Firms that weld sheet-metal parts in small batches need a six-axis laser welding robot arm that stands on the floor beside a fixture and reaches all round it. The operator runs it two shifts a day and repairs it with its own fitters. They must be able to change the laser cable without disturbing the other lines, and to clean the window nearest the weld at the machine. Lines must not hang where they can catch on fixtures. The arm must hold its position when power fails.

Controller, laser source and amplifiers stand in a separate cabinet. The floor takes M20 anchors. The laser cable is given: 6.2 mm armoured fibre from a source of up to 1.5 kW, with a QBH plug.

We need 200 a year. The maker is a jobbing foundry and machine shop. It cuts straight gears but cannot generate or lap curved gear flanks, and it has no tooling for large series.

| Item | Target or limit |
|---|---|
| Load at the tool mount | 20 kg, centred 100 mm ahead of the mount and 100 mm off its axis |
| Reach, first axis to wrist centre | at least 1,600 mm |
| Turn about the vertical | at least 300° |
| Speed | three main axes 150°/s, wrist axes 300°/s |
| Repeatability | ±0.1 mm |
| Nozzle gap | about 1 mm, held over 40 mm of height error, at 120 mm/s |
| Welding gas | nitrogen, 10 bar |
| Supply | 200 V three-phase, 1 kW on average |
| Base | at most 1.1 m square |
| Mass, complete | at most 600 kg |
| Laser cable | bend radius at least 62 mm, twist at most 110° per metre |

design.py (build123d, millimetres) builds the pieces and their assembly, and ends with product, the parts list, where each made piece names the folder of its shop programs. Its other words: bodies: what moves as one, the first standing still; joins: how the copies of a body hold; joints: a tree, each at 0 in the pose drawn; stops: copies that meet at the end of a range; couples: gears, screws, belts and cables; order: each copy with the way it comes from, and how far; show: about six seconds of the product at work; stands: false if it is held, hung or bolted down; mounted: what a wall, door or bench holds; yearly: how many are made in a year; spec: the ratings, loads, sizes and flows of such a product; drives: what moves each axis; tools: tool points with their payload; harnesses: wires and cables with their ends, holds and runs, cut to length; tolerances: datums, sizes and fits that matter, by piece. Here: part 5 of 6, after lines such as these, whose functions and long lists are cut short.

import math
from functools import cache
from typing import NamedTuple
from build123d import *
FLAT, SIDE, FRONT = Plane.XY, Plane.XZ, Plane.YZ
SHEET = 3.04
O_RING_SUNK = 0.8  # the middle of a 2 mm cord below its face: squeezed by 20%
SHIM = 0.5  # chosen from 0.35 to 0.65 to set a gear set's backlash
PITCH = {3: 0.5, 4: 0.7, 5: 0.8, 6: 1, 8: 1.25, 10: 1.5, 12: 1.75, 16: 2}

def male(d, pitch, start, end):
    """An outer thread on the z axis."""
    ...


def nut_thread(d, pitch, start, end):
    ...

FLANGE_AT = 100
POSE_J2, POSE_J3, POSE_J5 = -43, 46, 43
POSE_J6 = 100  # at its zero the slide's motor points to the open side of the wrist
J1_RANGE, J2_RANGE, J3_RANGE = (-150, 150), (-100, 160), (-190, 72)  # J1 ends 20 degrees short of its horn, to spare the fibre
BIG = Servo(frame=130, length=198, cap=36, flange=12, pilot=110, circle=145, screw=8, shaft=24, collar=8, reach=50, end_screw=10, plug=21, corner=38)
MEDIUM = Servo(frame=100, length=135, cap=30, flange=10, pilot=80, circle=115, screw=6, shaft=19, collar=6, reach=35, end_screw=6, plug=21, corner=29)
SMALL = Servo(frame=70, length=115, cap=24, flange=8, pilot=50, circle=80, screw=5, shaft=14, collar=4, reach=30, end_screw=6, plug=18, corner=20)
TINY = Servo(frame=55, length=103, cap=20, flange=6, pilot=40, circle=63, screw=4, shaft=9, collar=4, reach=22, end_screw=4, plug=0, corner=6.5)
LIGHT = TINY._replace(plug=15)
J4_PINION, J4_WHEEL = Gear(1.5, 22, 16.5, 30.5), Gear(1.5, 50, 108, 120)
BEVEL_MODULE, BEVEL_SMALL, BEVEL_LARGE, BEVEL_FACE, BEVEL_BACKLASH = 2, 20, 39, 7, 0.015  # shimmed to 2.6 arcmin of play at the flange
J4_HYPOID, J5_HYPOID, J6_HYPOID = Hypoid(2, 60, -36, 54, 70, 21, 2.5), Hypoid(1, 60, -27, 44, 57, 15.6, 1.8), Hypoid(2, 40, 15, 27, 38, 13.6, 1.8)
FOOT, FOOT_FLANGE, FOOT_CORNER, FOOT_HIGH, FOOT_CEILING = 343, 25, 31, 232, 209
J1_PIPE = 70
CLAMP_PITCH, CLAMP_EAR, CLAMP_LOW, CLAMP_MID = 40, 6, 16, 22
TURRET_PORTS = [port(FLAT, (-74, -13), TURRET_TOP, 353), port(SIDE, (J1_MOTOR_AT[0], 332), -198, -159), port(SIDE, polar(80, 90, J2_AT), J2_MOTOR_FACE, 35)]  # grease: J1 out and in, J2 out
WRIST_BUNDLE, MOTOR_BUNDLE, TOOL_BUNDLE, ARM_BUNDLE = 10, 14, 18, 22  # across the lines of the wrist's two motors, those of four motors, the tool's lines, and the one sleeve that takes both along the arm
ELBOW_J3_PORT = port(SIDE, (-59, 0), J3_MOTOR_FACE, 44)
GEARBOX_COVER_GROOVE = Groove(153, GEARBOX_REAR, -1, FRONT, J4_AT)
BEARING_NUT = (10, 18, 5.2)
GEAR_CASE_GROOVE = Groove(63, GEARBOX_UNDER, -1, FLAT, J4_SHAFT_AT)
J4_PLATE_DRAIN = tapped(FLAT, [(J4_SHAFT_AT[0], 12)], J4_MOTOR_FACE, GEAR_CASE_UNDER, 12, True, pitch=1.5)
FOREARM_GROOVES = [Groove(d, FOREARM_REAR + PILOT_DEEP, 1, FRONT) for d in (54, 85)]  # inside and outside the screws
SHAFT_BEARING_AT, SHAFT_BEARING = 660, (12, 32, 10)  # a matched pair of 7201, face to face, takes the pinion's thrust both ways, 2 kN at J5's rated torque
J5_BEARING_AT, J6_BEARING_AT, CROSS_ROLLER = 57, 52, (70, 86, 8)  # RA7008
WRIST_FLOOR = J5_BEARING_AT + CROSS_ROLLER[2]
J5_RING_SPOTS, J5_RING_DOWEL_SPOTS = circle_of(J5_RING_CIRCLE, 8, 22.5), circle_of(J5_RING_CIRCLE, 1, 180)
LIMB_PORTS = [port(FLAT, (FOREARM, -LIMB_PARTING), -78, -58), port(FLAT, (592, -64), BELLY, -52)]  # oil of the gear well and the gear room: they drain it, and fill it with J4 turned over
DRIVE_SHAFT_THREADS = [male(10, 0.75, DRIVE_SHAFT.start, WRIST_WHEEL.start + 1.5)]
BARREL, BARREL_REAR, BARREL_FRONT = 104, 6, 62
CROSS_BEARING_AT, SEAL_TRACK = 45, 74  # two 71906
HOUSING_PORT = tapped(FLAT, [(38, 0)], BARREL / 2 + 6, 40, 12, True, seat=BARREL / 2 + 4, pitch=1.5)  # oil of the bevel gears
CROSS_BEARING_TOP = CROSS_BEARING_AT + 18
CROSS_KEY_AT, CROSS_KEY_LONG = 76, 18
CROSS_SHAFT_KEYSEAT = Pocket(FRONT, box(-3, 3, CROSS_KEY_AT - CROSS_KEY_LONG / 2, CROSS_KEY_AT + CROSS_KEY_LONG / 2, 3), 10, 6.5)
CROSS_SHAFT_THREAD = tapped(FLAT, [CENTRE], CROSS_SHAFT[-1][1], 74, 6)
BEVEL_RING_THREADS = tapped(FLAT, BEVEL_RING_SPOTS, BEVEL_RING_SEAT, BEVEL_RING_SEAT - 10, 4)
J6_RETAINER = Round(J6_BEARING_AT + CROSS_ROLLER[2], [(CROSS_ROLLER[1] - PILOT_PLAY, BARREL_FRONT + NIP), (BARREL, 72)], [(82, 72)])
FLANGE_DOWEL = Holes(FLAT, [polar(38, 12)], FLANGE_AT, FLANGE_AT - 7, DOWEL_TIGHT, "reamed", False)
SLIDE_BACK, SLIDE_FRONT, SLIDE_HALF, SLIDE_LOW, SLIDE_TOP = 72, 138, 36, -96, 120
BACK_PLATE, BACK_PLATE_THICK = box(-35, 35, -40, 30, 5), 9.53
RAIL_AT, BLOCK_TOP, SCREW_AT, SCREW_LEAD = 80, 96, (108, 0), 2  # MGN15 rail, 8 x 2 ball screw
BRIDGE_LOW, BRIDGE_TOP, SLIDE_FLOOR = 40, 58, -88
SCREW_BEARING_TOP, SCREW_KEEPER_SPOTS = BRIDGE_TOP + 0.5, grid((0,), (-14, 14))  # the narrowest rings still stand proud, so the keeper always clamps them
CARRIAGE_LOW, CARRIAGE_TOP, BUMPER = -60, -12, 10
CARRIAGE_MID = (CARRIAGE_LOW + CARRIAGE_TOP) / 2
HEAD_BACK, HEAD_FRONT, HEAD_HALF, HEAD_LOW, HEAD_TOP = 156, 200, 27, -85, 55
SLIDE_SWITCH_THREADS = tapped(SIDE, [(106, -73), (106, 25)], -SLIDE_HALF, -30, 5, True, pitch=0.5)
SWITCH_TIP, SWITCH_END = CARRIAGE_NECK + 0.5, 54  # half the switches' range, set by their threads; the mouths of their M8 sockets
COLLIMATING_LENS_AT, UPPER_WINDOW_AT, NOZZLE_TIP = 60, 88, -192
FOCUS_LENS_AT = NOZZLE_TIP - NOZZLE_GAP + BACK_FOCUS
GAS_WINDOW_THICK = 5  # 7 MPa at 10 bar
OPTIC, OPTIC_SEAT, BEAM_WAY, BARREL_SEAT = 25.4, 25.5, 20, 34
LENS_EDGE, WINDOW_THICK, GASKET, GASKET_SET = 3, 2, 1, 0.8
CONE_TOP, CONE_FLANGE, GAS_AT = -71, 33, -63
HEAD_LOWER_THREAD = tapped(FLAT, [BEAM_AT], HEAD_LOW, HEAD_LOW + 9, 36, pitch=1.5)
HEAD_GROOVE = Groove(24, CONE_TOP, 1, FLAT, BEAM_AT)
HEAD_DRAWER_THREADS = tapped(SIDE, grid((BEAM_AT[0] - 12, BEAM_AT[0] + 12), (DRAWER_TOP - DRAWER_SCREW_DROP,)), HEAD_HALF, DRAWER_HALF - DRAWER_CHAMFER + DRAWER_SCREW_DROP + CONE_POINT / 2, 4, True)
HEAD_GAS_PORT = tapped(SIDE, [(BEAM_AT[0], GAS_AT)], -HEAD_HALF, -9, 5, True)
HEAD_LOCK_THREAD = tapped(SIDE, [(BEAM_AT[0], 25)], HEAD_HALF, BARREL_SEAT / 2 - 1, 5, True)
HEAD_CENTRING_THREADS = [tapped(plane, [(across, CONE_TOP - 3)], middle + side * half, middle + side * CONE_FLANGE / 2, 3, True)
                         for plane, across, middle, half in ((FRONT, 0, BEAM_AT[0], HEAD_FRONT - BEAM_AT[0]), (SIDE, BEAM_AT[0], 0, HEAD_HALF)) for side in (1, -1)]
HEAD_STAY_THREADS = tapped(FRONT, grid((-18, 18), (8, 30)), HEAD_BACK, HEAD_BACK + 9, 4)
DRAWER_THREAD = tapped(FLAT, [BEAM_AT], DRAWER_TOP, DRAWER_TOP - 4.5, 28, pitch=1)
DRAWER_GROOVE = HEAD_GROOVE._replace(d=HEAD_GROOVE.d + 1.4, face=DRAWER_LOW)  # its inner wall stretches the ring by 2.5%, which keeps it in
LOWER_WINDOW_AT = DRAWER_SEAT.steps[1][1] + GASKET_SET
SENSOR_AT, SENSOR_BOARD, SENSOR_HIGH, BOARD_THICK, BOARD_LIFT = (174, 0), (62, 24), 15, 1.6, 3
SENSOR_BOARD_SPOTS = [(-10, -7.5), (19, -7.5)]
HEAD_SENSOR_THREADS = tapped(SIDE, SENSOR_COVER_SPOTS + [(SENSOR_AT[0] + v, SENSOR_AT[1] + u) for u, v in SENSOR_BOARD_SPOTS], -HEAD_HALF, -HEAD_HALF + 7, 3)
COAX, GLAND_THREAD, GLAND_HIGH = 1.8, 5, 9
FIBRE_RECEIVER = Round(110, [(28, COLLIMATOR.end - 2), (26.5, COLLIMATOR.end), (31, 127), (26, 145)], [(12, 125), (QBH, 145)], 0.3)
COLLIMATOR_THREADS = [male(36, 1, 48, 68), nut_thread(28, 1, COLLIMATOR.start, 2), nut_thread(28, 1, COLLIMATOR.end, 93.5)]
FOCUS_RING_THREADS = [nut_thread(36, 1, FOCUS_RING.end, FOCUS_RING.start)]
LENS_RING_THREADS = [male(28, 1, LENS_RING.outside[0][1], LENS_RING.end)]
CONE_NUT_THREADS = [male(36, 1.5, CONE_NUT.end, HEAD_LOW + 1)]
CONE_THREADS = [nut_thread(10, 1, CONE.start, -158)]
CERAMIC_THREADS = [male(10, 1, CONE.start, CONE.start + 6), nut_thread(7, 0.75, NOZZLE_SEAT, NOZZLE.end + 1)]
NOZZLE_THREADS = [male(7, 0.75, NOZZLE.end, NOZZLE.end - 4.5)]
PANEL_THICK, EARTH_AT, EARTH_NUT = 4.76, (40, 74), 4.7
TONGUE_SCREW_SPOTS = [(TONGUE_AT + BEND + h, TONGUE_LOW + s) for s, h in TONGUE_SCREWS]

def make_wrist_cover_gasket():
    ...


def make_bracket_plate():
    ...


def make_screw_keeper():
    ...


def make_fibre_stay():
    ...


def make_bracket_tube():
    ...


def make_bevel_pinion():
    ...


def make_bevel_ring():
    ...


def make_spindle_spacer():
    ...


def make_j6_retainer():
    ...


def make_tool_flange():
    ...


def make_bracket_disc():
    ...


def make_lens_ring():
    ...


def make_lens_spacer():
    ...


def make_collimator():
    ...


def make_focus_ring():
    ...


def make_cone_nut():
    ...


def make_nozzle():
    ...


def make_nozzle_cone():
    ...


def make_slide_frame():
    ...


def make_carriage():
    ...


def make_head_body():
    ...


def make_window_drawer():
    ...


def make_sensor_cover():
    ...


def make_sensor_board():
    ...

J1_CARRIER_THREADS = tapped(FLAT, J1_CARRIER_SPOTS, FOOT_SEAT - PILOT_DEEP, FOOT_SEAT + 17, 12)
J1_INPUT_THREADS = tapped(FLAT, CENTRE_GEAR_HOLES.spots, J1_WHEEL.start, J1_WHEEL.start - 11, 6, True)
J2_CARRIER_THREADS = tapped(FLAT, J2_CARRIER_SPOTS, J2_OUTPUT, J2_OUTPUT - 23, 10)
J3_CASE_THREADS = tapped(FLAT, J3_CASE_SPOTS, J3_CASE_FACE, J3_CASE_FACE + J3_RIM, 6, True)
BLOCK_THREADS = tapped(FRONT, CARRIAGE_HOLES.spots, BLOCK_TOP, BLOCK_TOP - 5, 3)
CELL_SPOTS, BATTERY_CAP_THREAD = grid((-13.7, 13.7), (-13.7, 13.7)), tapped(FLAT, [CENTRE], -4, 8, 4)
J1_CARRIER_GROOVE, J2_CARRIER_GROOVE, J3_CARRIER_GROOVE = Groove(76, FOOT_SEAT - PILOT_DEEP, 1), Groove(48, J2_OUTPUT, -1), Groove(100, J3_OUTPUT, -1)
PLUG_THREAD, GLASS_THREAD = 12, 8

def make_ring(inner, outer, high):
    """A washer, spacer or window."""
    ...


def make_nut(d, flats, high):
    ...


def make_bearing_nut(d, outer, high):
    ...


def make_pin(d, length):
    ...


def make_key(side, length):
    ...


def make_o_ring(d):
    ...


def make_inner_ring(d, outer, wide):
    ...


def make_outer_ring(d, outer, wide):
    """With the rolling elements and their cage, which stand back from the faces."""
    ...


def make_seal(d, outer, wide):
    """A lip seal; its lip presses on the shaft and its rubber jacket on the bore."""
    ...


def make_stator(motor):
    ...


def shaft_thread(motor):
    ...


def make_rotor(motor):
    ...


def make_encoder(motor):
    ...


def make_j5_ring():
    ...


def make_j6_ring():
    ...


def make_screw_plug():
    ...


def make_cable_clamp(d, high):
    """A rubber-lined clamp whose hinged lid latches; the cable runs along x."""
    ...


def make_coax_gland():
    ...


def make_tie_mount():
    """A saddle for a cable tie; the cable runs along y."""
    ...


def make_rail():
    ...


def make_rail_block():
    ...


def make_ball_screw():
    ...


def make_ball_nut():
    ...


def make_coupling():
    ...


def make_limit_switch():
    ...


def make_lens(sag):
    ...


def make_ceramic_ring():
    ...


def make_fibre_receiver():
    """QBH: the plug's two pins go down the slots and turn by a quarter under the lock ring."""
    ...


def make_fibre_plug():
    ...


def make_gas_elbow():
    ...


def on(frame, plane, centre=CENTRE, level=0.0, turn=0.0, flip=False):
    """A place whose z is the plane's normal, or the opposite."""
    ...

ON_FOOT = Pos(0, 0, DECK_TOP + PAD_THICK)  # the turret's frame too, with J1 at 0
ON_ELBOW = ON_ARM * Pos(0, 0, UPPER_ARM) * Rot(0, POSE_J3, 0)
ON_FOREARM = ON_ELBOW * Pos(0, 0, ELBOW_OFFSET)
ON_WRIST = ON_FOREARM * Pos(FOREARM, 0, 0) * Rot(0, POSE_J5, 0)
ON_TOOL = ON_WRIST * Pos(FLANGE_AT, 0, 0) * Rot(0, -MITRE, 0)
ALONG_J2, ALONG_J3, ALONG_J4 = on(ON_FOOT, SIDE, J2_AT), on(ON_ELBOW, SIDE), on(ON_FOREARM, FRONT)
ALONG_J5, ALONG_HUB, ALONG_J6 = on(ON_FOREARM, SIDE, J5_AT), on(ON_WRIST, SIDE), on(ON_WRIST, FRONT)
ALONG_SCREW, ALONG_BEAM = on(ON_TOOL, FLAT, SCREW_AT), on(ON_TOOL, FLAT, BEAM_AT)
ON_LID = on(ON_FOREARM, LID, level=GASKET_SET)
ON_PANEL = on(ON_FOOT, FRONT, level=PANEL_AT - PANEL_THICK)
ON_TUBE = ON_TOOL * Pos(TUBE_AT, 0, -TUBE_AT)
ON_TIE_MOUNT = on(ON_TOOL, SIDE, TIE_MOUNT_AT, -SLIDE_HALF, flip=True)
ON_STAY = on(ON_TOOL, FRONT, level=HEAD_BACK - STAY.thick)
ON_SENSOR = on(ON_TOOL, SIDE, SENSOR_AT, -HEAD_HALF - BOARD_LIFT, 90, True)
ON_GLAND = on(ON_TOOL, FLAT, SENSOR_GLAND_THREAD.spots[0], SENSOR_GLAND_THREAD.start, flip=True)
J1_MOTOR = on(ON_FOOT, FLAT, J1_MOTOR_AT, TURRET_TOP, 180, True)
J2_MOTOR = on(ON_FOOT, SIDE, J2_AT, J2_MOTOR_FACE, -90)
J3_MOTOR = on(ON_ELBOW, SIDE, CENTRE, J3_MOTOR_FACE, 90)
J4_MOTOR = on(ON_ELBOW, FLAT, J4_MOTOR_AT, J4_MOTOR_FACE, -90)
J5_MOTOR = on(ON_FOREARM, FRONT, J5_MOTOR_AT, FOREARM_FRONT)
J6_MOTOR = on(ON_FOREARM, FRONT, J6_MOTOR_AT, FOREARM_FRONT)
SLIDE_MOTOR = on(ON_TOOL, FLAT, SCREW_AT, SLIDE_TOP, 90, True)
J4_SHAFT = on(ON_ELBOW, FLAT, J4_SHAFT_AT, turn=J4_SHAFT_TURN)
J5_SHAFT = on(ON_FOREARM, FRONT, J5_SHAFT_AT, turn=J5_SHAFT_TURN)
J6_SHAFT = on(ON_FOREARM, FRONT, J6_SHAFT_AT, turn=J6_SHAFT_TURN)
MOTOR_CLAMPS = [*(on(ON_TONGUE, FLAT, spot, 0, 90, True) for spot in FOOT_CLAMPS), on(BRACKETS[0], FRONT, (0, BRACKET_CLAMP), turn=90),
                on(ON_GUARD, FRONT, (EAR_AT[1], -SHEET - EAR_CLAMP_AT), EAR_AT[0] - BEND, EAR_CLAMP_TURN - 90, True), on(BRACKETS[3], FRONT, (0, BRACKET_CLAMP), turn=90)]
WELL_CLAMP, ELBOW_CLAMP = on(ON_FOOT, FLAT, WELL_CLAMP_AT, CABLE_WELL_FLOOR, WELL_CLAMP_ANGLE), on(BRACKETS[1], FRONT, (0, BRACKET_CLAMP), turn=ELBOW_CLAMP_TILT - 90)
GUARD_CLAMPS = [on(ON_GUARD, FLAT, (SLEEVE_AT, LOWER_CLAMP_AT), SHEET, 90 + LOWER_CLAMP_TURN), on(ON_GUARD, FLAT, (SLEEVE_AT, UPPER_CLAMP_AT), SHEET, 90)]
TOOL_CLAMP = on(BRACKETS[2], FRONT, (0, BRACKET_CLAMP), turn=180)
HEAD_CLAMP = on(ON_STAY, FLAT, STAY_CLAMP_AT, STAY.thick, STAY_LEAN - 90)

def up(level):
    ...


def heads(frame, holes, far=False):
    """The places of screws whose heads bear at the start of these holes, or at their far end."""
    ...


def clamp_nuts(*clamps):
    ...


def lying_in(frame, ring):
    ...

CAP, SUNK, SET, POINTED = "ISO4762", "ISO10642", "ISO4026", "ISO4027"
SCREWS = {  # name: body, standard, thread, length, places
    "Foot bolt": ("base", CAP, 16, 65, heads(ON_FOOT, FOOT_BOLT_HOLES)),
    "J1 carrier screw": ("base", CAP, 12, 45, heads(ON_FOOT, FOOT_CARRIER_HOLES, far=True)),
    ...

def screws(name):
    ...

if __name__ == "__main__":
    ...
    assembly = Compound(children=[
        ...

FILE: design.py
        ALONG_HUB * up(CROSS_BEARING_TOP) * make_ring(30.2, 35, SHIM),  # Cross shaft shim-1
        ALONG_HUB * make_j5_ring(),  # J5 hypoid ring-1
        ALONG_HUB * make_bevel_pinion(),  # Bevel pinion-1
        *[ALONG_HUB * up(CROSS_BEARING_AT + 9 * k) * make_inner_ring(30, 47, 9) for k in range(2)],  # Cross bearing inner
        *[ALONG_HUB * up(CROSS_BEARING_AT + 9 * k) * make_outer_ring(30, 47, 9) for k in range(2)],  # Cross bearing outer
        ALONG_HUB * Pos(CROSS_SHAFT_KEYSEAT.floor, 0, CROSS_KEY_AT) * make_key(6, CROSS_KEY_LONG),  # Cross key-1
        ALONG_HUB * make_j6_ring(),  # J6 hypoid ring-1
        ALONG_J6 * up(J6_BEARING_AT) * make_inner_ring(*CROSS_ROLLER),  # Wrist bearing inner-2
        ALONG_J6 * up(J6_BEARING_AT) * make_outer_ring(*CROSS_ROLLER),  # Wrist bearing outer-2
        ALONG_J6 * up(J6_RETAINER.end - 4.5) * make_seal(74, 82, 3.5),  # Wrist seal-2
        ALONG_J6 * up(BARREL_REAR + 1.5) * make_seal(54, 60, 4),  # J6 rear seal-1
        ALONG_J6 * make_j6_retainer(),  # J6 retainer-1
        ALONG_J6 * make_bevel_ring(),  # Bevel ring-1
        ALONG_J6 * make_tool_flange(),  # Tool flange-1
        on(ALONG_J6, FLAT, FLANGE_DOWEL.spots[0], FLANGE_AT - 6) * make_pin(5, 12),  # Short dowel-5
        on(ALONG_HUB, FLAT, J5_RING_DOWEL_SPOTS[0], WRIST_FLOOR - 6) * make_pin(5, 12),  # Short dowel-6
        ALONG_J6 * make_bracket_disc(),  # Bracket disc-1
        ON_TUBE * make_bracket_tube(),  # Bracket tube-1
        on(ON_TOOL, FRONT, level=SLIDE_BACK - BACK_PLATE_THICK) * make_bracket_plate(),  # Bracket plate-1
        ON_TOOL * make_slide_frame(),  # Slide frame-1
        ON_TOOL * make_rail(),  # Rail-1
        ON_TOOL * make_rail_block(),  # Rail block-1
        ALONG_SCREW * make_ball_screw(),  # Ball screw-1
        ON_TOOL * make_ball_nut(),  # Ball nut-1
        *[ALONG_SCREW * up(SCREW_BEARING_TOP - 6 * k) * make_inner_ring(6, 19, 6) for k in (2, 1)],  # Screw bearing inner
        *[ALONG_SCREW * up(SCREW_BEARING_TOP - 6 * k) * make_outer_ring(6, 19, 6) for k in (2, 1)],  # Screw bearing outer
        ALONG_SCREW * up(SCREW_BEARING_TOP) * make_bearing_nut(6, 12, 5),  # Ball screw lock nut-1
        ALONG_SCREW * up(SCREW_BEARING_TOP) * make_screw_keeper(),  # Screw keeper-1
        ALONG_SCREW * Rot(0, 0, 90) * make_coupling(),  # Coupling-1
        SLIDE_MOTOR * make_stator(LIGHT),  # Slide stator-1
        SLIDE_MOTOR * make_rotor(LIGHT),  # Slide rotor-1
        SLIDE_MOTOR * make_encoder(LIGHT),  # Slide encoder-1
        *[on(ON_TOOL, SIDE, spot) * make_limit_switch() for spot in SLIDE_SWITCH_THREADS.spots],  # Limit switch
        *[ON_TOOL * Pos(BLOCK_TOP + 5, -18, z) * make_ring(0, 8, BUMPER) for z in (SLIDE_FLOOR, BRIDGE_LOW - BUMPER)],  # Bumper
        ON_TIE_MOUNT * make_tie_mount(),  # Tie mount-1
        ON_TOOL * make_carriage(),  # Carriage-1
        ON_TOOL * make_head_body(),  # Head body-1
        ALONG_BEAM * make_collimator(),  # Collimator-1
        ALONG_BEAM * make_fibre_receiver(),  # Fibre receiver-1
        ALONG_BEAM * make_focus_ring(),  # Focus ring-1
        ON_TOOL * make_window_drawer(),  # Window drawer-1
        on(ALONG_BEAM, FLAT, level=FOCUS_LENS_AT - GASKET_SET, flip=True) * make_lens_ring(),  # Lens ring-1
        *[ALONG_BEAM * up(z) * make_lens_ring() for z in (UPPER_WINDOW_AT + WINDOW_THICK + GASKET_SET, LOWER_WINDOW_AT + GAS_WINDOW_THICK)],  # Lens ring
        *[lying_in(ON_TOOL, ring) * make_o_ring(HEAD_GROOVE.d) for ring in (HEAD_GROOVE, DRAWER_GROOVE)],  # Head O-ring
        ALONG_BEAM * make_cone_nut(),  # Cone nut-1
        ON_STAY * make_fibre_stay(),  # Fibre stay-1
        HEAD_CLAMP * make_cable_clamp(TOOL_BUNDLE, CLAMP_MID),  # Head cable clamp-1
        ALONG_BEAM * make_lens_spacer(),  # Lens spacer-1
        ALONG_BEAM * make_nozzle_cone(),  # Nozzle cone-1
        ALONG_BEAM * make_nozzle(),  # Nozzle-1
        ALONG_BEAM * up(FOCUS_LENS_AT) * make_lens(0.6),  # Focusing lens-1
        on(ALONG_BEAM, FLAT, level=COLLIMATING_LENS_AT + LENS_EDGE, flip=True) * make_lens(1.6),  # Collimating lens-1
        ALONG_BEAM * up(LOWER_WINDOW_AT) * make_ring(0, OPTIC, GAS_WINDOW_THICK),  # Lower window-1
        ALONG_BEAM * up(UPPER_WINDOW_AT) * make_ring(0, OPTIC, WINDOW_THICK),  # Upper window-1
        *[ALONG_BEAM * up(z - (GASKET + GASKET_SET) / 2) * make_ring(21, 25, GASKET) for z in (FOCUS_LENS_AT, UPPER_WINDOW_AT + WINDOW_THICK + GASKET_SET, LOWER_WINDOW_AT)],  # Lens gasket
        ALONG_BEAM * make_ceramic_ring(),  # Ceramic ring-1
        ALONG_BEAM * make_fibre_plug(),  # Fibre plug-1
        ALONG_BEAM * make_gas_elbow(),  # Gas elbow-1
        ON_SENSOR * make_sensor_board(),  # Sensor board-1
        *[ON_SENSOR * Pos(u, v, -BOARD_LIFT) * make_ring(3.2, 6, BOARD_LIFT) for u, v in SENSOR_BOARD_SPOTS],  # Board spacer
        ON_TOOL * make_sensor_cover(),  # Sensor cover-1
        ON_GLAND * make_coax_gland(),  # Coax gland-1
        ALONG_J4 * make_spindle_spacer(),  # Spindle spacer-1
        ON_LID * up(-(GASKET + GASKET_SET) / 2) * make_wrist_cover_gasket(),  # Wrist cover gasket-1
        ON_FOOT * up(FOOT_CEILING + O_RING_SUNK) * make_o_ring(J1_PIPE),  # Pipe O-ring-1
        lying_in(ON_FOOT, J1_CARRIER_GROOVE) * make_o_ring(J1_CARRIER_GROOVE.d),  # J1 carrier O-ring-1
        lying_in(ALONG_J2, J2_CARRIER_GROOVE) * make_o_ring(J2_CARRIER_GROOVE.d),  # J2 carrier O-ring-1
        lying_in(ALONG_J3, J3_CARRIER_GROOVE) * make_o_ring(J3_CARRIER_GROOVE.d),  # J3 carrier O-ring-1
        lying_in(ON_ELBOW, GEAR_CASE_GROOVE) * make_o_ring(GEAR_CASE_GROOVE.d),  # Gear case O-ring-1
        lying_in(ON_ELBOW, GEARBOX_COVER_GROOVE) * make_o_ring(GEARBOX_COVER_GROOVE.d),  # Gearbox cover O-ring-1
        lying_in(ON_FOREARM, FOREARM_GROOVES[0]) * make_o_ring(FOREARM_GROOVES[0].d),  # Inner spindle O-ring-1
        lying_in(ON_FOREARM, FOREARM_GROOVES[1]) * make_o_ring(FOREARM_GROOVES[1].d),  # Outer spindle O-ring-1
        *[heads(ON_FOOT, thread)[0] * make_screw_plug() for thread, _ in TURRET_PORTS],  # Screw plug
        *[heads(ON_ELBOW, thread)[0] * make_screw_plug() for thread in (ELBOW_J3_PORT[0], J4_PLATE_DRAIN)],  # Screw plug
        *[heads(ON_FOREARM, thread)[0] * make_screw_plug() for thread, _ in LIMB_PORTS],  # Screw plug
        heads(ON_WRIST, HOUSING_PORT)[0] * make_screw_plug(),  # Screw plug-11
        *[on(ON_PANEL, FLAT, spot, PANEL_THICK + SHEET) * make_nut(5, 8, 5) for spot in TONGUE_SCREW_SPOTS],  # Lock nut M5
        *[place * make_nut(5, 8, 5) for place in clamp_nuts(*MOTOR_CLAMPS[:2])],  # Lock nut M5
        *[place * make_nut(5, 8, 5) for place in clamp_nuts(TOOL_CLAMP, MOTOR_CLAMPS[2])],  # Lock nut M5
        *[place * make_nut(5, 8, 5) for place in clamp_nuts(*GUARD_CLAMPS)],  # Lock nut M5
        *[place * make_nut(5, 8, 5) for place in clamp_nuts(ELBOW_CLAMP, *MOTOR_CLAMPS[3:])],  # Lock nut M5
        *[on(ON_PANEL, FLAT, EARTH_AT, -level, flip=True) * make_nut(5, 8, EARTH_NUT) for level in (0, EARTH_NUT + 1)],  # Earth nut
        *screws("Foot bolt"),  # Foot bolt
        *screws("J1 carrier screw"),  # J1 carrier screw
        *screws("Stop horn screw"),  # Stop horn screw
        *screws("Pipe screw"),  # Pipe screw
        *screws("Panel screw"),  # Panel screw
        *screws("Socket screw"),  # Socket screw
        *screws("Earth stud"),  # Earth stud
        *screws("Clamp carrier screw"),  # Clamp carrier screw
        *screws("Battery cap screw"),  # Battery cap screw
        *screws("Backup board screw"),  # Backup board screw
        *screws("Foot clamp screw"),  # Foot clamp screw
        *screws("Pad bracket screw"),  # Pad bracket screw
        *screws("Tool clamp screw"),  # Tool clamp screw
        *screws("Centre gear screw, thread lock"),  # Centre gear screw, thread lock
        *screws("J1 pinion screw, thread lock"),  # J1 pinion screw, thread lock
        *screws("J1 case screw"),  # J1 case screw
        *screws("J1 motor screw"),  # J1 motor screw
        *screws("J2 case screw"),  # J2 case screw
        *screws("J2 motor screw"),  # J2 motor screw
        *screws("Apron screw"),  # Apron screw
        *screws("Turret bracket screw, thread lock"),  # Turret bracket screw, thread lock
        *screws("Turret clamp screw"),  # Turret clamp screw
        *screws("J2 input screw, thread lock"),  # J2 input screw, thread lock
        *screws("Shoulder bolt"),  # Shoulder bolt
        *screws("J3 carrier screw"),  # J3 carrier screw
        *screws("Harness guard screw"),  # Harness guard screw
        *screws("Arm clamp screw"),  # Arm clamp screw
        *screws("J3 input screw, thread lock"),  # J3 input screw, thread lock
        *screws("J3 case screw"),  # J3 case screw
        *screws("J3 motor screw"),  # J3 motor screw
        *screws("Gearbox cover screw"),  # Gearbox cover screw
        *screws("Gear case screw, thread lock"),  # Gear case screw, thread lock
        *screws("J4 plate screw"),  # J4 plate screw
        *screws("J4 motor screw, thread lock"),  # J4 motor screw, thread lock
        *screws("Elbow guard screw"),  # Elbow guard screw
        *screws("Elbow bracket screw, thread lock"),  # Elbow bracket screw, thread lock
        *screws("Cheek bracket screw"),  # Cheek bracket screw
        *screws("Elbow clamp screw"),  # Elbow clamp screw
        *screws("J4 pinion screw, thread lock"),  # J4 pinion screw, thread lock
        *screws("Spindle screw, thread lock"),  # Spindle screw, thread lock
        *screws("Wrist bolt"),  # Wrist bolt
        *screws("Wrist plate screw"),  # Wrist plate screw
        *screws("Wrist motor screw, thread lock"),  # Wrist motor screw, thread lock
        *screws("Keeper screw, thread lock"),  # Keeper screw, thread lock
        *screws("Motor cover screw"),  # Motor cover screw
        *screws("Motor cover rear screw"),  # Motor cover rear screw
        *screws("J5 retainer screw, thread lock"),  # J5 retainer screw, thread lock
        *screws("Wrist cover screw"),  # Wrist cover screw
        *screws("J5 pinion screw, thread lock"),  # J5 pinion screw, thread lock
        *screws("J6 pinion screw, thread lock"),  # J6 pinion screw, thread lock
        *screws("J5 ring screw, thread lock"),  # J5 ring screw, thread lock
        *screws("J6 retainer screw"),  # J6 retainer screw
        *screws("J6 ring screw, thread lock"),  # J6 ring screw, thread lock
        *screws("Bevel ring screw, thread lock"),  # Bevel ring screw, thread lock
        *screws("Tool screw"),  # Tool screw
        *screws("Slide screw"),  # Slide screw
        *screws("Rail screw"),  # Rail screw
        *screws("Slide keeper screw"),  # Slide keeper screw
        *screws("Slide motor screw"),  # Slide motor screw
        *screws("Tie mount screw"),  # Tie mount screw
        *screws("Carriage screw"),  # Carriage screw
        *screws("Ball nut screw"),  # Ball nut screw
        *screws("Head screw"),  # Head screw
        *screws("Drawer screw"),  # Drawer screw
        *screws("Focus lock screw"),  # Focus lock screw
        *screws("Centring screw"),  # Centring screw
        *screws("Stay screw"),  # Stay screw
        *screws("Head clamp screw"),  # Head clamp screw
        *screws("Sensor board screw"),  # Sensor board screw
        *screws("Sensor cover screw"),  # Sensor cover screw
    ])

# ---------------------------------------------------------------- pieces

S235, DC01, C45, GEAR_STEEL, SHAFT_STEEL = "mild steel S235", "steel DC01", "steel C45", "case-hardening steel 16MnCr5", "alloy steel 42CrMo4"
A356, AL6061 = "aluminium A356", "aluminium 6061-T6"  # the castings are specified in the T6 temper, which they get before they are machined
YELLOW, ORANGE, BLACK, RED = "#e9c41c paint", "#e03c14 paint", "#17191b paint", "#e8102a plastic"
STEEL, ZINC, BLACKENED, ANODISED, RUBBER = "steel", "zinc steel", "blackened steel", "#17191b anodised", "black rubber"
BIG_MOTOR = "AC servo motor, frame 130, 200 V 3 kW 9.5 N m 5000 rpm, with 20 N m brake and absolute encoder"
MEDIUM_MOTOR = "AC servo motor, frame 100, 200 V 1.2 kW 3.8 N m 5000 rpm, with 10 N m brake and absolute encoder"
SMALL_MOTOR = "AC servo motor, frame 70, 200 V 600 W 1.9 N m 5000 rpm, with 2.4 N m brake and absolute encoder"
TINY_MOTOR = "AC servo motor, frame 55, 200 V 400 W 1.27 N m 5000 rpm, with 1.5 N m brake and absolute encoder"
LIGHT_MOTOR = "AC servo motor, frame 55, 200 V 200 W 0.64 N m 5000 rpm, with 1 N m brake and absolute encoder"
J1_REDUCER = "hollow cycloidal reducer RV-120C, 36.75:1, with main bearings and output seal"
J2_REDUCER = "cycloidal reducer RV-125N, 161:1, with main bearings and output seal"

J3_REDUCER = "cycloidal reducer RV-42N, 141:1, with main bearings and output seal"
J4_HYPOID_SET, J5_HYPOID_SET, J6_HYPOID_SET = (f"hypoid reducer set {gear.ratio}:1, hardened and lapped" for gear in (J4_HYPOID, J5_HYPOID, J6_HYPOID))
BEVEL_SET = f"straight bevel gear set {BEVEL_SMALL}:{BEVEL_LARGE}, module {BEVEL_MODULE}, hardened and lapped as a pair"
GUIDE, BALL_SCREW = "profile rail MGN15 x 120 with long block MGN15H", "ball screw 8x2 with flanged nut"
BATTERY_HOLDER = "panel battery holder 4 x C with contact springs and leads"
PAINTED_OVER = {"Apron screw", "Turret bracket screw, thread lock", "Turret clamp screw", "Shoulder bolt", "Harness guard screw", "Arm clamp screw", "Gearbox cover screw", "Elbow guard screw",
                "Elbow bracket screw, thread lock", "Cheek bracket screw", "Elbow clamp screw", "Wrist bolt", "Motor cover screw", "Motor cover rear screw", "Wrist cover screw"}


def made(folder, material, finish, **more):
    return {"folder": folder, "material": material, "finish": finish, **more}


def bought(name, finish, grams=None, **more):
    return {"bought": name, "finish": finish, **({"grams": grams} if grams else {}), **more}


def female(*patterns):
    return [{"male": False, "d": holes.d, "pitch": holes.pitch or PITCH[holes.d], "from": list(holes.plane.from_local_coords((*spot, holes.start))), "to": list(holes.plane.from_local_coords((*spot, holes.end)))}
            for holes in patterns for spot in holes.spots]


PIECES = {
    "Long skirt": made("long_skirt", S235, ORANGE),
    "Short skirt": made("short_skirt", S235, ORANGE),
    "Anchor plate": made("anchor_plate", S235, ORANGE),
    "Side beam": made("side_beam", S235, ORANGE),
    "Cross beam": made("cross_beam", S235, ORANGE),
    "Deck": made("deck", S235, BLACK),
    "Pad": made("pad", S235, BLACK),
    "Anchor cap": bought("flush blanking plug 50, polyethylene", "#17191b plastic", material="HDPE"),
    "Foot dowel": {"bought": "ISO2338 12x60"},
    "Diamond pin": bought("diamond locating pin 12x60 with collar, hardened and ground", STEEL),
    "Foot": made("foot", "cast iron", BLACK),
    "Cable pipe": made("cable_pipe", C45, BLACKENED),
    "Connector panel": made("connector_panel", DC01, BLACK),
    "Clamp carrier": made("clamp_carrier", DC01, ZINC),
    "Panel socket": bought("heavy-duty bulkhead socket 10B, modular crimp inserts: 400 V 16 A for power, 50 V 5 A for signals", "grey paint", 160),
    "Battery case": bought(BATTERY_HOLDER, "black plastic", 70, threads=female(BATTERY_CAP_THREAD)),
    "Battery cap": bought("cap with contact springs for the 4 x C holder", "black plastic", 20),
    "Cell": bought("alkaline cell C (LR14) 1.5 V", STEEL, 66),
    "Grommet": bought("split grommet 19 in 26", RUBBER, material="rubber EPDM"),
    "Backup board": made("backup_board", "FR4", "green plastic"),
    "Board spacer": bought("spacer sleeve 3.2x6x3, brass", "brass"),
    "Stop pin": made("stop_pin", SHAFT_STEEL, YELLOW),
    "Stop sleeve": bought("buffer sleeve 25x31x22, polyurethane 90 Shore A", "#e9c41c plastic", material="rubber polyurethane"),
    "Motor cable clamp": bought("hinged cable clamp 14, rubber lined", YELLOW, 20),
    "Turret cable clamp": bought("hinged cable clamp 22, rubber lined", YELLOW, 20),
    "Shoulder cable clamp": bought("low hinged cable clamp 22, rubber lined", YELLOW, 18),
    "Arm cable clamp": bought("low hinged cable clamp 18, rubber lined", YELLOW, 18),
    "Elbow cable clamp": bought("low hinged cable clamp 10, rubber lined", YELLOW, 18),
    "Tool cable clamp": bought("hinged cable clamp 18, rubber lined", "black plastic", 20),
    "Head cable clamp": bought("hinged cable clamp 18, rubber lined", "black plastic", 20),
    "J1 reducer carrier": bought(J1_REDUCER, STEEL, 10500, threads=female(J1_CARRIER_THREADS)),
    "J1 reducer case": bought(J1_REDUCER, BLACK, 8000),
    "J1 reducer input": bought(J1_REDUCER, STEEL, 1500, threads=female(J1_INPUT_THREADS)),
    "J1 case O-ring": bought("ORING 213x2", RUBBER, material="rubber NBR"),
    "Centre gear": made("centre_gear", GEAR_STEEL, STEEL),
    "Centre bearing inner": bought("ball bearing 6816, 80x100x10", STEEL, 52),
    "Centre bearing outer": bought("ball bearing 6816, 80x100x10", STEEL, 98),
    "Pipe seal": bought("lip seal 70x85x8 NBR", RUBBER, material="rubber NBR"),
    "Turret": made("turret", "cast iron", YELLOW),
    "J1 stator": bought(BIG_MOTOR, BLACK, 8750),
    "J1 rotor": bought(BIG_MOTOR, STEEL, 3250, threads=female(shaft_thread(BIG))),
    "J1 encoder": bought(BIG_MOTOR, RED, 500),
    "J1 motor O-ring": bought("ORING 115x2", RUBBER, material="rubber NBR"),
    "J1 pinion": made("j1_pinion", GEAR_STEEL, STEEL),
    "Washer M10": bought("hardened shaft end washer 10.5x32x4", STEEL),
    "Apron": made("apron", S235, YELLOW),
    "Cable bracket": made("cable_bracket", DC01, YELLOW),
    "J2 reducer case": bought(J2_REDUCER, BLACK, 5200),
    "J2 reducer carrier": bought(J2_REDUCER, STEEL, 8700, threads=female(J2_CARRIER_THREADS)),
    "J2 input gear": bought(J2_REDUCER, STEEL, 550),
    "J2 case O-ring": bought("ORING 186x2", RUBBER, material="rubber NBR"),
    "J2 stator": bought(BIG_MOTOR, BLACK, 8750),
    "J2 rotor": bought(BIG_MOTOR, STEEL, 3250, threads=female(shaft_thread(BIG))),
    "J2 encoder": bought(BIG_MOTOR, RED, 500),
    "J2 motor O-ring": bought("ORING 115x2", RUBBER, material="rubber NBR"),
    "Upper arm": made("upper_arm", "ductile iron", YELLOW),
    "Core plug": bought("cup plug DIN 443, 52", YELLOW),
    "Screw plug": bought("screw plug DIN 908 M12x1.5 with captive seal", YELLOW, threads=[male(12, 1.5, 0, -PLUG_THREAD)]),
    "Harness guard": made("harness_guard", DC01, YELLOW),
    "J3 reducer carrier": bought(J3_REDUCER, STEEL, 3900),
    "J3 reducer case": bought(J3_REDUCER, BLACK, 2400, threads=female(J3_CASE_THREADS)),
    "J3 input gear": bought(J3_REDUCER, STEEL, 260),
    "J3 case O-ring": bought("ORING 132x2", RUBBER, material="rubber NBR"),
    "Elbow housing": made("elbow_housing", A356, YELLOW),
    "J3 stator": bought(MEDIUM_MOTOR, BLACK, 4200),
    "J3 rotor": bought(MEDIUM_MOTOR, STEEL, 1560, threads=female(shaft_thread(MEDIUM))),
    "J3 encoder": bought(MEDIUM_MOTOR, RED, 240),
    "J3 motor O-ring": bought("ORING 85x2", RUBBER, material="rubber NBR"),
    "Hard washer M6": bought("washer ISO 7089 M6, 300 HV", STEEL),
    "Sight glass": bought("oil sight glass M12x1.5 with captive seal", YELLOW, threads=[male(12, 1.5, 0, -GLASS_THREAD)]),
    "J4 bearing inner": bought("angular contact ball bearing 71817 AC, 85x110x13", STEEL, 94),
    "J4 bearing outer": bought("angular contact ball bearing 71817 AC, 85x110x13", STEEL, 176),
    "J4 front seal": bought("lip seal 95x115x8 NBR", RUBBER, material="rubber NBR"),
    "J4 rear seal": bought("lip seal 55x68x7 NBR", RUBBER, material="rubber NBR"),
    "Spindle": made("spindle", C45, BLACKENED),
    "J4 hypoid ring": bought(J4_HYPOID_SET, STEEL, 1500),
    "J4 hypoid pinion": bought(J4_HYPOID_SET, STEEL, 195, threads=[male(10, 0.75, J4_WHEEL.start + 1, J4_WHEEL.start - 6)]),
    "J4 shim": bought("shim ring 85x93, chosen from 0.35 to 0.65", STEEL),
    "Pinion bearing inner": bought("angular contact ball bearing 7203 B, 17x40x12", STEEL, 23),
    "Pinion bearing outer": bought("angular contact ball bearing 7203 B, 17x40x12", STEEL, 42),
    "J4 wheel": made("j4_wheel", GEAR_STEEL, STEEL),
    "Bearing nut": bought("self-locking bearing nut M10x0.75, 18x5.2", STEEL, threads=[nut_thread(10, 0.75, 0, BEARING_NUT[2])]),
    "J4 key": bought("parallel key DIN 6885 A 4x4x10", STEEL),
    "Gear case": made("gear_case", AL6061, YELLOW),
    "J4 motor plate": made("j4_motor_plate", AL6061, YELLOW),
    "J4 stator": bought(SMALL_MOTOR, BLACK, 1820),
    "J4 rotor": bought(SMALL_MOTOR, STEEL, 676, threads=female(shaft_thread(SMALL))),
    "J4 encoder": bought(SMALL_MOTOR, RED, 104),
    "J4 motor O-ring": bought("ORING 55x2", RUBBER, material="rubber NBR"),
    "J4 pinion": made("j4_pinion", GEAR_STEEL, STEEL),
    "Washer M6": bought("large washer ISO 7093 M6", STEEL),
    "Gearbox cover": made("gearbox_cover", AL6061, YELLOW),
    "Elbow guard": made("elbow_guard", DC01, YELLOW),
    "Forearm": made("forearm", A356, YELLOW),
    "Motor cover": made("motor_cover", A356, YELLOW),
    "Wrist motor plate": made("wrist_motor_plate", AL6061, YELLOW),
    "Wrist arm": made("wrist_arm", A356, YELLOW),
    "Wrist cover": made("wrist_cover", A356, YELLOW),
    "Forearm pipe": made("forearm_pipe", S235, BLACKENED),
    "Short dowel": {"bought": "ISO2338 5x12"},
    "Long dowel": {"bought": "ISO2338 5x24"},
    "J5 stator": bought(TINY_MOTOR, BLACK, 980),
    "J5 rotor": bought(TINY_MOTOR, STEEL, 364, threads=female(shaft_thread(TINY))),
    "J5 encoder": bought(TINY_MOTOR, "black plastic", 56),
    "J5 motor O-ring": bought("ORING 45x2", RUBBER, material="rubber NBR"),
    "Wrist pinion": made("wrist_pinion", GEAR_STEEL, STEEL),
    "Washer M4": bought("large washer ISO 7093 M4", STEEL),
    "Bearing tube": made("bearing_tube", AL6061, "aluminium"),
    "Wrist wheel": made("wrist_wheel", GEAR_STEEL, STEEL),
    "Wheel key": bought("parallel key DIN 6885 A 3x3x10", STEEL),
    "Shaft bearing inner": bought("angular contact ball bearing 7201 B, 12x32x10", STEEL, 13),
    "Shaft bearing outer": bought("angular contact ball bearing 7201 B, 12x32x10", STEEL, 23),
    "Needle bearing": bought("needle roller bearing RNA4901, 16x24x13", STEEL, 17),
    "J5 hypoid pinion": bought(J5_HYPOID_SET, STEEL, 355, threads=DRIVE_SHAFT_THREADS),
    "Tail bearing inner": bought("ball bearing 6000, 10x26x8", STEEL, 7),
    "Tail bearing outer": bought("ball bearing 6000, 10x26x8", STEEL, 12),
    "J6 stator": bought(TINY_MOTOR, BLACK, 980),
    "J6 rotor": bought(TINY_MOTOR, STEEL, 364, threads=female(shaft_thread(TINY))),
    "J6 encoder": bought(TINY_MOTOR, "black plastic", 56),
    "J6 motor O-ring": bought("ORING 45x2", RUBBER, material="rubber NBR"),
    "J6 hypoid pinion": bought(J6_HYPOID_SET, STEEL, 355, threads=DRIVE_SHAFT_THREADS),
    "Keeper plate": made("keeper_plate", S235, STEEL),
    "Hard washer M8": bought("washer ISO 7089 M8, 300 HV", YELLOW),
    "Wrist bearing inner": bought("crossed roller bearing RA7008, 70x86x8", STEEL, 35),
    "Wrist bearing outer": bought("crossed roller bearing RA7008, 70x86x8", STEEL, 65),
    "Wrist seal": bought("lip seal 74x82x3.5 NBR", RUBBER, material="rubber NBR"),
    "J5 retainer": made("j5_retainer", C45, BLACKENED),
    "Wrist housing": made("wrist_housing", A356, YELLOW),
    "Seal sleeve": made("seal_sleeve", GEAR_STEEL, STEEL),
    "Wrist shim": bought("shim ring 70x75, chosen from 0.35 to 0.65", STEEL),
    "Cross shaft shim": bought("shim ring 30x35, chosen from 0.35 to 0.65", STEEL),
    "Cross bearing shim": bought("shim ring 42x47, chosen from 0.3 to 1.0", STEEL),
    "J5 hypoid ring": bought(J5_HYPOID_SET, STEEL, 350),
    "J5 shim": made("j5_shim", "spring steel", STEEL),
    "Bevel pinion": bought(BEVEL_SET, STEEL, 260, material=GEAR_STEEL, threads=female(CROSS_SHAFT_THREAD)),
    "Cross bearing inner": bought("angular contact ball bearing 71906, 30x47x9", STEEL, 17),
    "Cross bearing outer": bought("angular contact ball bearing 71906, 30x47x9", STEEL, 31),
    "Cross key": bought("parallel key DIN 6885 A 6x6x18", STEEL),
    "J6 hypoid ring": bought(J6_HYPOID_SET, STEEL, 340),
    "J6 rear seal": bought("lip seal 54x60x4 NBR", RUBBER, material="rubber NBR"),
    "J6 retainer": made("j6_retainer", C45, BLACKENED),
    "Needle spacer": made("needle_spacer", C45, STEEL),
    "Bevel ring": bought(BEVEL_SET, STEEL, 570, material=GEAR_STEEL, threads=female(BEVEL_RING_THREADS)),
    "Tool flange": made("tool_flange", C45, BLACKENED),
    "Bracket disc": made("bracket_disc", AL6061, BLACK),
    "Bracket tube": made("bracket_tube", AL6061, BLACK),
    "Bracket plate": made("bracket_plate", AL6061, BLACK),
    "Slide frame": made("slide_frame", AL6061, "aluminium"),
    "Rail": bought(GUIDE, STEEL, 125),
    "Rail block": bought(GUIDE, STEEL, 92, threads=female(BLOCK_THREADS)),
    "Ball screw": bought(BALL_SCREW, STEEL, 60, threads=[male(6, 0.75, BRIDGE_TOP - 1, BRIDGE_TOP + 8)]),
    "Ball nut": bought(BALL_SCREW, STEEL, 25),
    "Screw bearing inner": bought("angular contact ball bearing 726, 6x19x6", STEEL, 3),
    "Screw bearing outer": bought("angular contact ball bearing 726, 6x19x6", STEEL, 6),
    "Ball screw lock nut": bought("self-locking bearing nut M6x0.75, 12x5", STEEL, threads=[nut_thread(6, 0.75, 0, 5)]),
    "Coupling": bought("bellows coupling 5 to 9 with clamp hubs", "aluminium", 20),
    "Slide stator": bought(LIGHT_MOTOR, BLACK, 840),
    "Slide rotor": bought(LIGHT_MOTOR, STEEL, 312, threads=female(shaft_thread(LIGHT))),
    "Slide encoder": bought(LIGHT_MOTOR, "black plastic", 48),
    "Limit switch": bought("inductive proximity switch M5x0.5, 1 mm on all metals, 24 V PNP, with lock nut and M8 socket", STEEL, 6, threads=[male(5, 0.5, -SLIDE_HALF, -SWITCH_TIP)]),
    "Bumper": bought("bumper 8x10, polyurethane 90 Shore A, 250 N/mm", RUBBER, material="rubber polyurethane"),
    "Tie mount": bought("screw-on cable tie mount M3", "black plastic"),
    "Carriage": made("carriage", AL6061, ANODISED),
    "Head body": made("head_body", AL6061, ANODISED, threads=female(HEAD_LOWER_THREAD, HEAD_GAS_PORT, HEAD_LOCK_THREAD, HEAD_DRAWER_THREADS, *HEAD_CENTRING_THREADS, HEAD_STAY_THREADS, HEAD_SENSOR_THREADS)),
    "Collimator": made("collimator", AL6061, "aluminium", threads=COLLIMATOR_THREADS),
    "Fibre receiver": bought("QBH bayonet receiver with lock ring and interlock contacts, M28x1", "bronze", 95, threads=[male(28, 1, FIBRE_RECEIVER.outside[0][1], FIBRE_RECEIVER.start)]),
    "Focus ring": made("focus_ring", AL6061, ANODISED, threads=FOCUS_RING_THREADS),
    "Window drawer": made("window_drawer", AL6061, ANODISED, threads=female(DRAWER_THREAD)),
    "Lens ring": made("lens_ring", AL6061, ANODISED, threads=LENS_RING_THREADS),
    "Head O-ring": bought("ORING 24x2", RUBBER, material="rubber FKM"),
    "Cone nut": made("cone_nut", AL6061, ANODISED, threads=CONE_NUT_THREADS),
    "Fibre stay": made("fibre_stay", AL6061, ANODISED),
    "Lens spacer": made("lens_spacer", AL6061, ANODISED),
    "Nozzle cone": made("nozzle_cone", AL6061, ANODISED, threads=CONE_THREADS),
    "Nozzle": made("nozzle", "copper", "copper", threads=NOZZLE_THREADS),
    "Focusing lens": bought("fused silica lens 25.4, f 200", "clear", material="glass"),
    "Collimating lens": bought("fused silica lens 25.4, f 75", "clear", material="glass"),
    "Lower window": bought("fused silica protective window 25.4x5", "clear", material="glass"),
    "Upper window": bought("fused silica protective window 25.4x2", "clear", material="glass"),
    "Lens gasket": bought("flat gasket 21x25x1, FKM", RUBBER, material="rubber FKM"),
    "Ceramic ring": bought("ceramic nozzle holder with contact, guard ring and coaxial lead", "dark grey plastic", 5, threads=CERAMIC_THREADS),
    "Fibre plug": bought("water-cooled QBH fibre plug with bayonet pins and interlock rings", "black plastic", 55),
    "Gas elbow": bought("long push-in swivel elbow M5 for hose 6, nickel-plated brass, 20 bar", STEEL, 18,
                        threads=[{"male": True, "d": 5, "pitch": 0.8, "from": [0, HEAD_HALF, GAS_AT], "to": [0, HEAD_HALF - 5, GAS_AT]}]),
    "Sensor board": made("sensor_board", "FR4", "green plastic"),
    "Sensor cover": made("sensor_cover", AL6061, ANODISED),
    "Coax gland": bought("miniature cable gland M6x1 for cables of 1.5 to 2.5, nickel-plated brass, IP68", STEEL, 3, threads=[male(6, 1, 0, -GLAND_THREAD)]),
    "Spindle spacer": made("spindle_spacer", C45, STEEL),
    "Wrist cover gasket": made("wrist_cover_gasket", "rubber NBR", RUBBER),
    "Shaft sleeve": made("shaft_sleeve", C45, STEEL),
    "Stop horn": made("stop_horn", "structural steel S355", BLACK),
    "Screw keeper": made("screw_keeper", S235, ZINC),
    "Pipe O-ring": bought("ORING 70x2", RUBBER, material="rubber NBR"),
    "J1 carrier O-ring": bought("ORING 76x2", RUBBER, material="rubber NBR"),
    "J2 carrier O-ring": bought("ORING 48x2", RUBBER, material="rubber NBR"),
    "J3 carrier O-ring": bought("ORING 100x2", RUBBER, material="rubber NBR"),
    "Gear case O-ring": bought("ORING 63x2", RUBBER, material="rubber NBR"),
    "Gearbox cover O-ring": bought("ORING 153x2", RUBBER, material="rubber NBR"),
    "Inner spindle O-ring": bought("ORING 54x2", RUBBER, material="rubber NBR"),
    "Outer spindle O-ring": bought("ORING 85x2", RUBBER, material="rubber NBR"),
    "Lock nut M5": bought("prevailing torque lock nut DIN 985 M5", ZINC, threads=[nut_thread(5, 0.8, 0, 5)]),
    "Earth nut": {"bought": "ISO4032 M5"},
    **{name: {"bought": f"{standard} M{d}x{length}", "finish": YELLOW if name in PAINTED_OVER else BLACKENED} for name, (_, standard, d, length, _) in SCREWS.items() if standard != POINTED},
    "Drawer screw": bought("cone-point set screw ISO 4027 M4x10", BLACKENED, threads=[male(4, PITCH[4], 0, -8.5)]),
}


def several(piece, *numbers):
    return [f"{piece}-{k}" for k in numbers]


def copies_of(screw):
    return [f"{screw}-{k + 1}" for k in range(len(SCREWS[screw][4]))]


BODIES = {
    "base": ["Long skirt-1", "Long skirt-2", "Short skirt-1", "Short skirt-2", "Anchor plate-1", "Anchor plate-2", "Anchor plate-3", "Anchor plate-4", "Side beam-1",
        "Side beam-2", "Cross beam-1", "Cross beam-2", "Deck-1", "Pad-1", "Foot-1", "Cable pipe-1", "Connector panel-1", "Clamp carrier-1", "Panel socket-1",
        "Panel socket-2", "Battery case-1", "Battery cap-1", "Cell-1", "Cell-2", "Cell-3", "Cell-4", "Grommet-1", "Backup board-1", "Board spacer-1", "Board spacer-2",
        "Board spacer-3", "Board spacer-4", "Motor cable clamp-1", "Motor cable clamp-2", "J1 reducer carrier-1", "Pipe O-ring-1", "J1 carrier O-ring-1",
        "Lock nut M5-1", "Lock nut M5-2", "Lock nut M5-3", "Lock nut M5-4", "Lock nut M5-5", "Lock nut M5-6", "Earth nut-1", "Earth nut-2", *several("Anchor cap", 1, 2, 3, 4),
        "Foot dowel-1", "Diamond pin-1", "Stop horn-1", "Cable bracket-3", "Tool cable clamp-1", "Lock nut M5-7", "Lock nut M5-8"],
    "turret": ["J1 reducer case-1", "J1 case O-ring-1", "Centre bearing outer-1", "Pipe seal-1", "Turret-1", "J1 stator-1", "J1 encoder-1", "J1 motor O-ring-1",
        "Stop pin-1", "Stop pin-2", "Apron-1", "Cable bracket-1", "Turret cable clamp-1", "Motor cable clamp-3", "J2 reducer case-1",
        "J2 case O-ring-1", "J2 stator-1", "J2 encoder-1", "J2 motor O-ring-1", "Screw plug-4", "Screw plug-5", "Screw plug-6",
        "Lock nut M5-9", "Lock nut M5-10", "Stop sleeve-1", "Stop sleeve-2"],
    "J1 input": ["J1 reducer input-1", "Centre gear-1", "Centre bearing inner-1"],
    "J1 rotor": ["J1 rotor-1", "J1 pinion-1", "Washer M10-1"],
    "upper arm": ["J2 reducer carrier-1", "Upper arm-1", "Core plug-1", "Core plug-2", "Core plug-3", "Screw plug-1", "Screw plug-2", "Harness guard-1",
        "Shoulder cable clamp-1", "Arm cable clamp-1", "Motor cable clamp-4", "J3 reducer carrier-1", "J2 carrier O-ring-1", "J3 carrier O-ring-1", "Lock nut M5-11", "Lock nut M5-12",
        "Lock nut M5-13", "Lock nut M5-14", "Lock nut M5-17", "Lock nut M5-18"],
    "J2 rotor": ["J2 input gear-1", "J2 rotor-1"],
    "elbow": ["J3 reducer case-1", "J3 case O-ring-1", "Elbow housing-1", "J3 stator-1", "J3 encoder-1", "J3 motor O-ring-1", "Stop pin-3", "Stop sleeve-3", "Screw plug-3",
        "Sight glass-1", "J4 bearing outer-1", "J4 bearing outer-2", "J4 front seal-1", "J4 rear seal-1", "Pinion bearing outer-1", "Pinion bearing outer-2",
        "Gear case-1", "J4 motor plate-1", "J4 stator-1", "J4 encoder-1", "J4 motor O-ring-1", "Gearbox cover-1", "Elbow guard-1", "Cable bracket-2", "Elbow cable clamp-1",
        "Short dowel-1", "Short dowel-2", "Short dowel-3", "Short dowel-4", "Gear case O-ring-1", "Gearbox cover O-ring-1", "Screw plug-7", "Screw plug-8",
        "Cable bracket-4", "Motor cable clamp-5", *several("Lock nut M5", 15, 16, 19, 20), *several("Hard washer M6", *range(1, 21))],
    "J3 rotor": ["J3 input gear-1", "J3 rotor-1"],
    "forearm": ["J4 bearing inner-1", "J4 bearing inner-2", "Spindle-1", "J4 hypoid ring-1", "Forearm-1", "Motor cover-1", "Wrist motor plate-1", "Wrist arm-1",
        "Wrist cover-1", "Sight glass-2", "Forearm pipe-1", "Long dowel-1", "Long dowel-2", "J5 stator-1", "J5 encoder-1", "J5 motor O-ring-1", "Shaft bearing outer-1",
        "Shaft bearing outer-2", "Needle bearing-1", "J6 stator-1", "J6 encoder-1", "J6 motor O-ring-1", "Shaft bearing outer-3", "Shaft bearing outer-4",
        "Needle bearing-2", "Keeper plate-1", "J4 shim-1", "Wrist bearing outer-1", "Wrist seal-1", "J5 retainer-1", "Spindle spacer-1", "Wrist cover gasket-1",
        "Inner spindle O-ring-1", "Outer spindle O-ring-1", *several("Hard washer M8", 1, 2, 3, 4), "Screw plug-9", "Screw plug-10",
        *several("Bearing tube", 1, 2), *several("Needle spacer", 1, 2), *several("Tail bearing outer", 1, 2)],
    "J4 shaft": ["J4 hypoid pinion-1", "Pinion bearing inner-1", "Pinion bearing inner-2", "J4 wheel-1", "Bearing nut-1", "J4 key-1"],
    "J4 rotor": ["J4 rotor-1", "J4 pinion-1", "Washer M6-1"],
    "J5 rotor": ["J5 rotor-1", "Wrist pinion-1", "Washer M4-1"],
    "J5 shaft": ["Shaft sleeve-1", "Wrist wheel-1", "Bearing nut-2", "Wheel key-1", "Shaft bearing inner-1", "Shaft bearing inner-2", "J5 hypoid pinion-1", "Tail bearing inner-1"],
    "J6 rotor": ["J6 rotor-1", "Wrist pinion-2", "Washer M4-2"],
    "J6 shaft": ["Shaft sleeve-2", "Wrist wheel-2", "Bearing nut-3", "Wheel key-2", "Shaft bearing inner-3", "Shaft bearing inner-4", "J6 hypoid pinion-1", "Tail bearing inner-2"],
    "wrist": ["Wrist bearing inner-1", "Wrist housing-1", "J5 hypoid ring-1", "Cross bearing outer-1", "Cross bearing outer-2", "Wrist bearing outer-2", "Wrist seal-2",
        "J6 rear seal-1", "J6 retainer-1", "Seal sleeve-1", "J5 shim-1", "Cross bearing shim-1", "Short dowel-6", "Screw plug-11"],
    "cross shaft": ["Bevel pinion-1", "Cross bearing inner-1", "Cross bearing inner-2", "Cross key-1", "Cross shaft shim-1", "J6 hypoid ring-1"],
    "flange": ["Wrist bearing inner-2", "Bevel ring-1", "Tool flange-1", "Short dowel-5", "Bracket disc-1", "Bracket tube-1", "Bracket plate-1", "Slide frame-1",
        "Rail-1", "Screw bearing outer-1", "Screw bearing outer-2", "Screw keeper-1", "Slide stator-1", "Slide encoder-1", "Limit switch-1", "Limit switch-2",
        "Bumper-1", "Bumper-2", "Tie mount-1", "Wrist shim-1"],
    "head": ["Rail block-1", "Ball nut-1", "Carriage-1", "Head body-1", "Collimator-1", "Fibre receiver-1", "Focus ring-1", "Window drawer-1", "Lens spacer-1", "Nozzle cone-1", "Nozzle-1",
        "Focusing lens-1", "Collimating lens-1", "Lower window-1", "Upper window-1", *several("Lens gasket", 1, 2, 3), *several("Lens ring", 1, 2, 3), "Head O-ring-1", "Head O-ring-2",
        "Cone nut-1", "Ceramic ring-1", "Fibre stay-1", "Head cable clamp-1", "Fibre plug-1", "Gas elbow-1", "Sensor board-1", "Board spacer-5", "Board spacer-6", "Sensor cover-1", "Coax gland-1"],
    "slide rotor": ["Ball screw-1", "Screw bearing inner-1", "Screw bearing inner-2", "Ball screw lock nut-1", "Coupling-1", "Slide rotor-1"],
}
for screw, (body, *_) in SCREWS.items():
    BODIES[body] += copies_of(screw)

# ---------------------------------------------------------------- joints and drives


def at(frame, x=0.0, y=0.0, z=0.0):
    return [round(v, 3) for v in (frame * Pos(x, y, z)).position]


def way(frame, x=0.0, y=0.0, z=0.0):
    return [round(v, 6) for v in ((frame * Pos(x, y, z)).position - frame.position).normalized()]


def hinge(name, carrier, moves, frame, level, sense=1, span=None):
    return {"name": name, "type": "hinge", "on": carrier, "moves": moves, "at": at(frame, z=level), "axis": way(frame, z=sense), **({"range": span} if span else {})}


SLIDE_RANGE = [SLIDE_FLOOR + BUMPER - CARRIAGE_LOW, BRIDGE_LOW - BUMPER - CARRIAGE_TOP]
# J5 folds right back only with J6 at its zero, where the tool passes on the open side of the forearm. The controller sees to that, keeps the upper arm
# off the base (J2 past 130 degrees) and keeps the sum of J4 and J6 within 211 degrees to spare the fibre their twist, which a range cannot say
JOINTS = [
    hinge("J1", "base", "turret", ON_FOOT, 277, 1, list(J1_RANGE)),
    hinge("J2", "turret", "upper arm", ALONG_J2, 77, -1, [end - POSE_J2 for end in J2_RANGE]),
    hinge("J3", "upper arm", "elbow", ALONG_J3, 77, -1, [end - POSE_J3 for end in J3_RANGE]),
    hinge("J4", "elbow", "forearm", ALONG_J4, 182, 1, [-200, 200]),
    {**hinge("J5", "forearm", "wrist", ALONG_J5, 61, -1, [-140 - POSE_J5, 140 - POSE_J5]), "after": {"J6": -POSE_J6}},
    hinge("J6", "wrist", "flange", ALONG_J6, 56, 1, [-270 - POSE_J6, 270 - POSE_J6]),
    {"name": "slide", "type": "slide", "on": "flange", "moves": "head", "at": at(ALONG_SCREW, z=CARRIAGE_MID), "axis": way(ON_TOOL, z=1), "range": SLIDE_RANGE},
    hinge("J1 input", "turret", "J1 input", ON_FOOT, 340),
    hinge("J1 rotor", "turret", "J1 rotor", J1_MOTOR, -20, -1),
    hinge("J2 rotor", "turret", "J2 rotor", J2_MOTOR, -20, -1),
    hinge("J3 rotor", "elbow", "J3 rotor", J3_MOTOR, -20, -1),
    hinge("J4 shaft", "elbow", "J4 shaft", J4_SHAFT, 143),
    hinge("J4 rotor", "elbow", "J4 rotor", J4_MOTOR, -20),
    hinge("J5 shaft", "forearm", "J5 shaft", J5_SHAFT, SHAFT_BEARING_AT),
    hinge("J5 rotor", "forearm", "J5 rotor", J5_MOTOR, -20),
    hinge("cross shaft", "wrist", "cross shaft", ALONG_HUB, 54),
    hinge("J6 shaft", "forearm", "J6 shaft", J6_SHAFT, SHAFT_BEARING_AT),
    hinge("J6 rotor", "forearm", "J6 rotor", J6_MOTOR, -20),
    hinge("slide rotor", "flange", "slide rotor", ALONG_SCREW, BRIDGE_TOP),
]


def couple(follows, drive, ratio, follower, driver, **more):
    return {"follows": follows, "drive": drive, "ratio": ratio, "between": [follower, driver], **more}
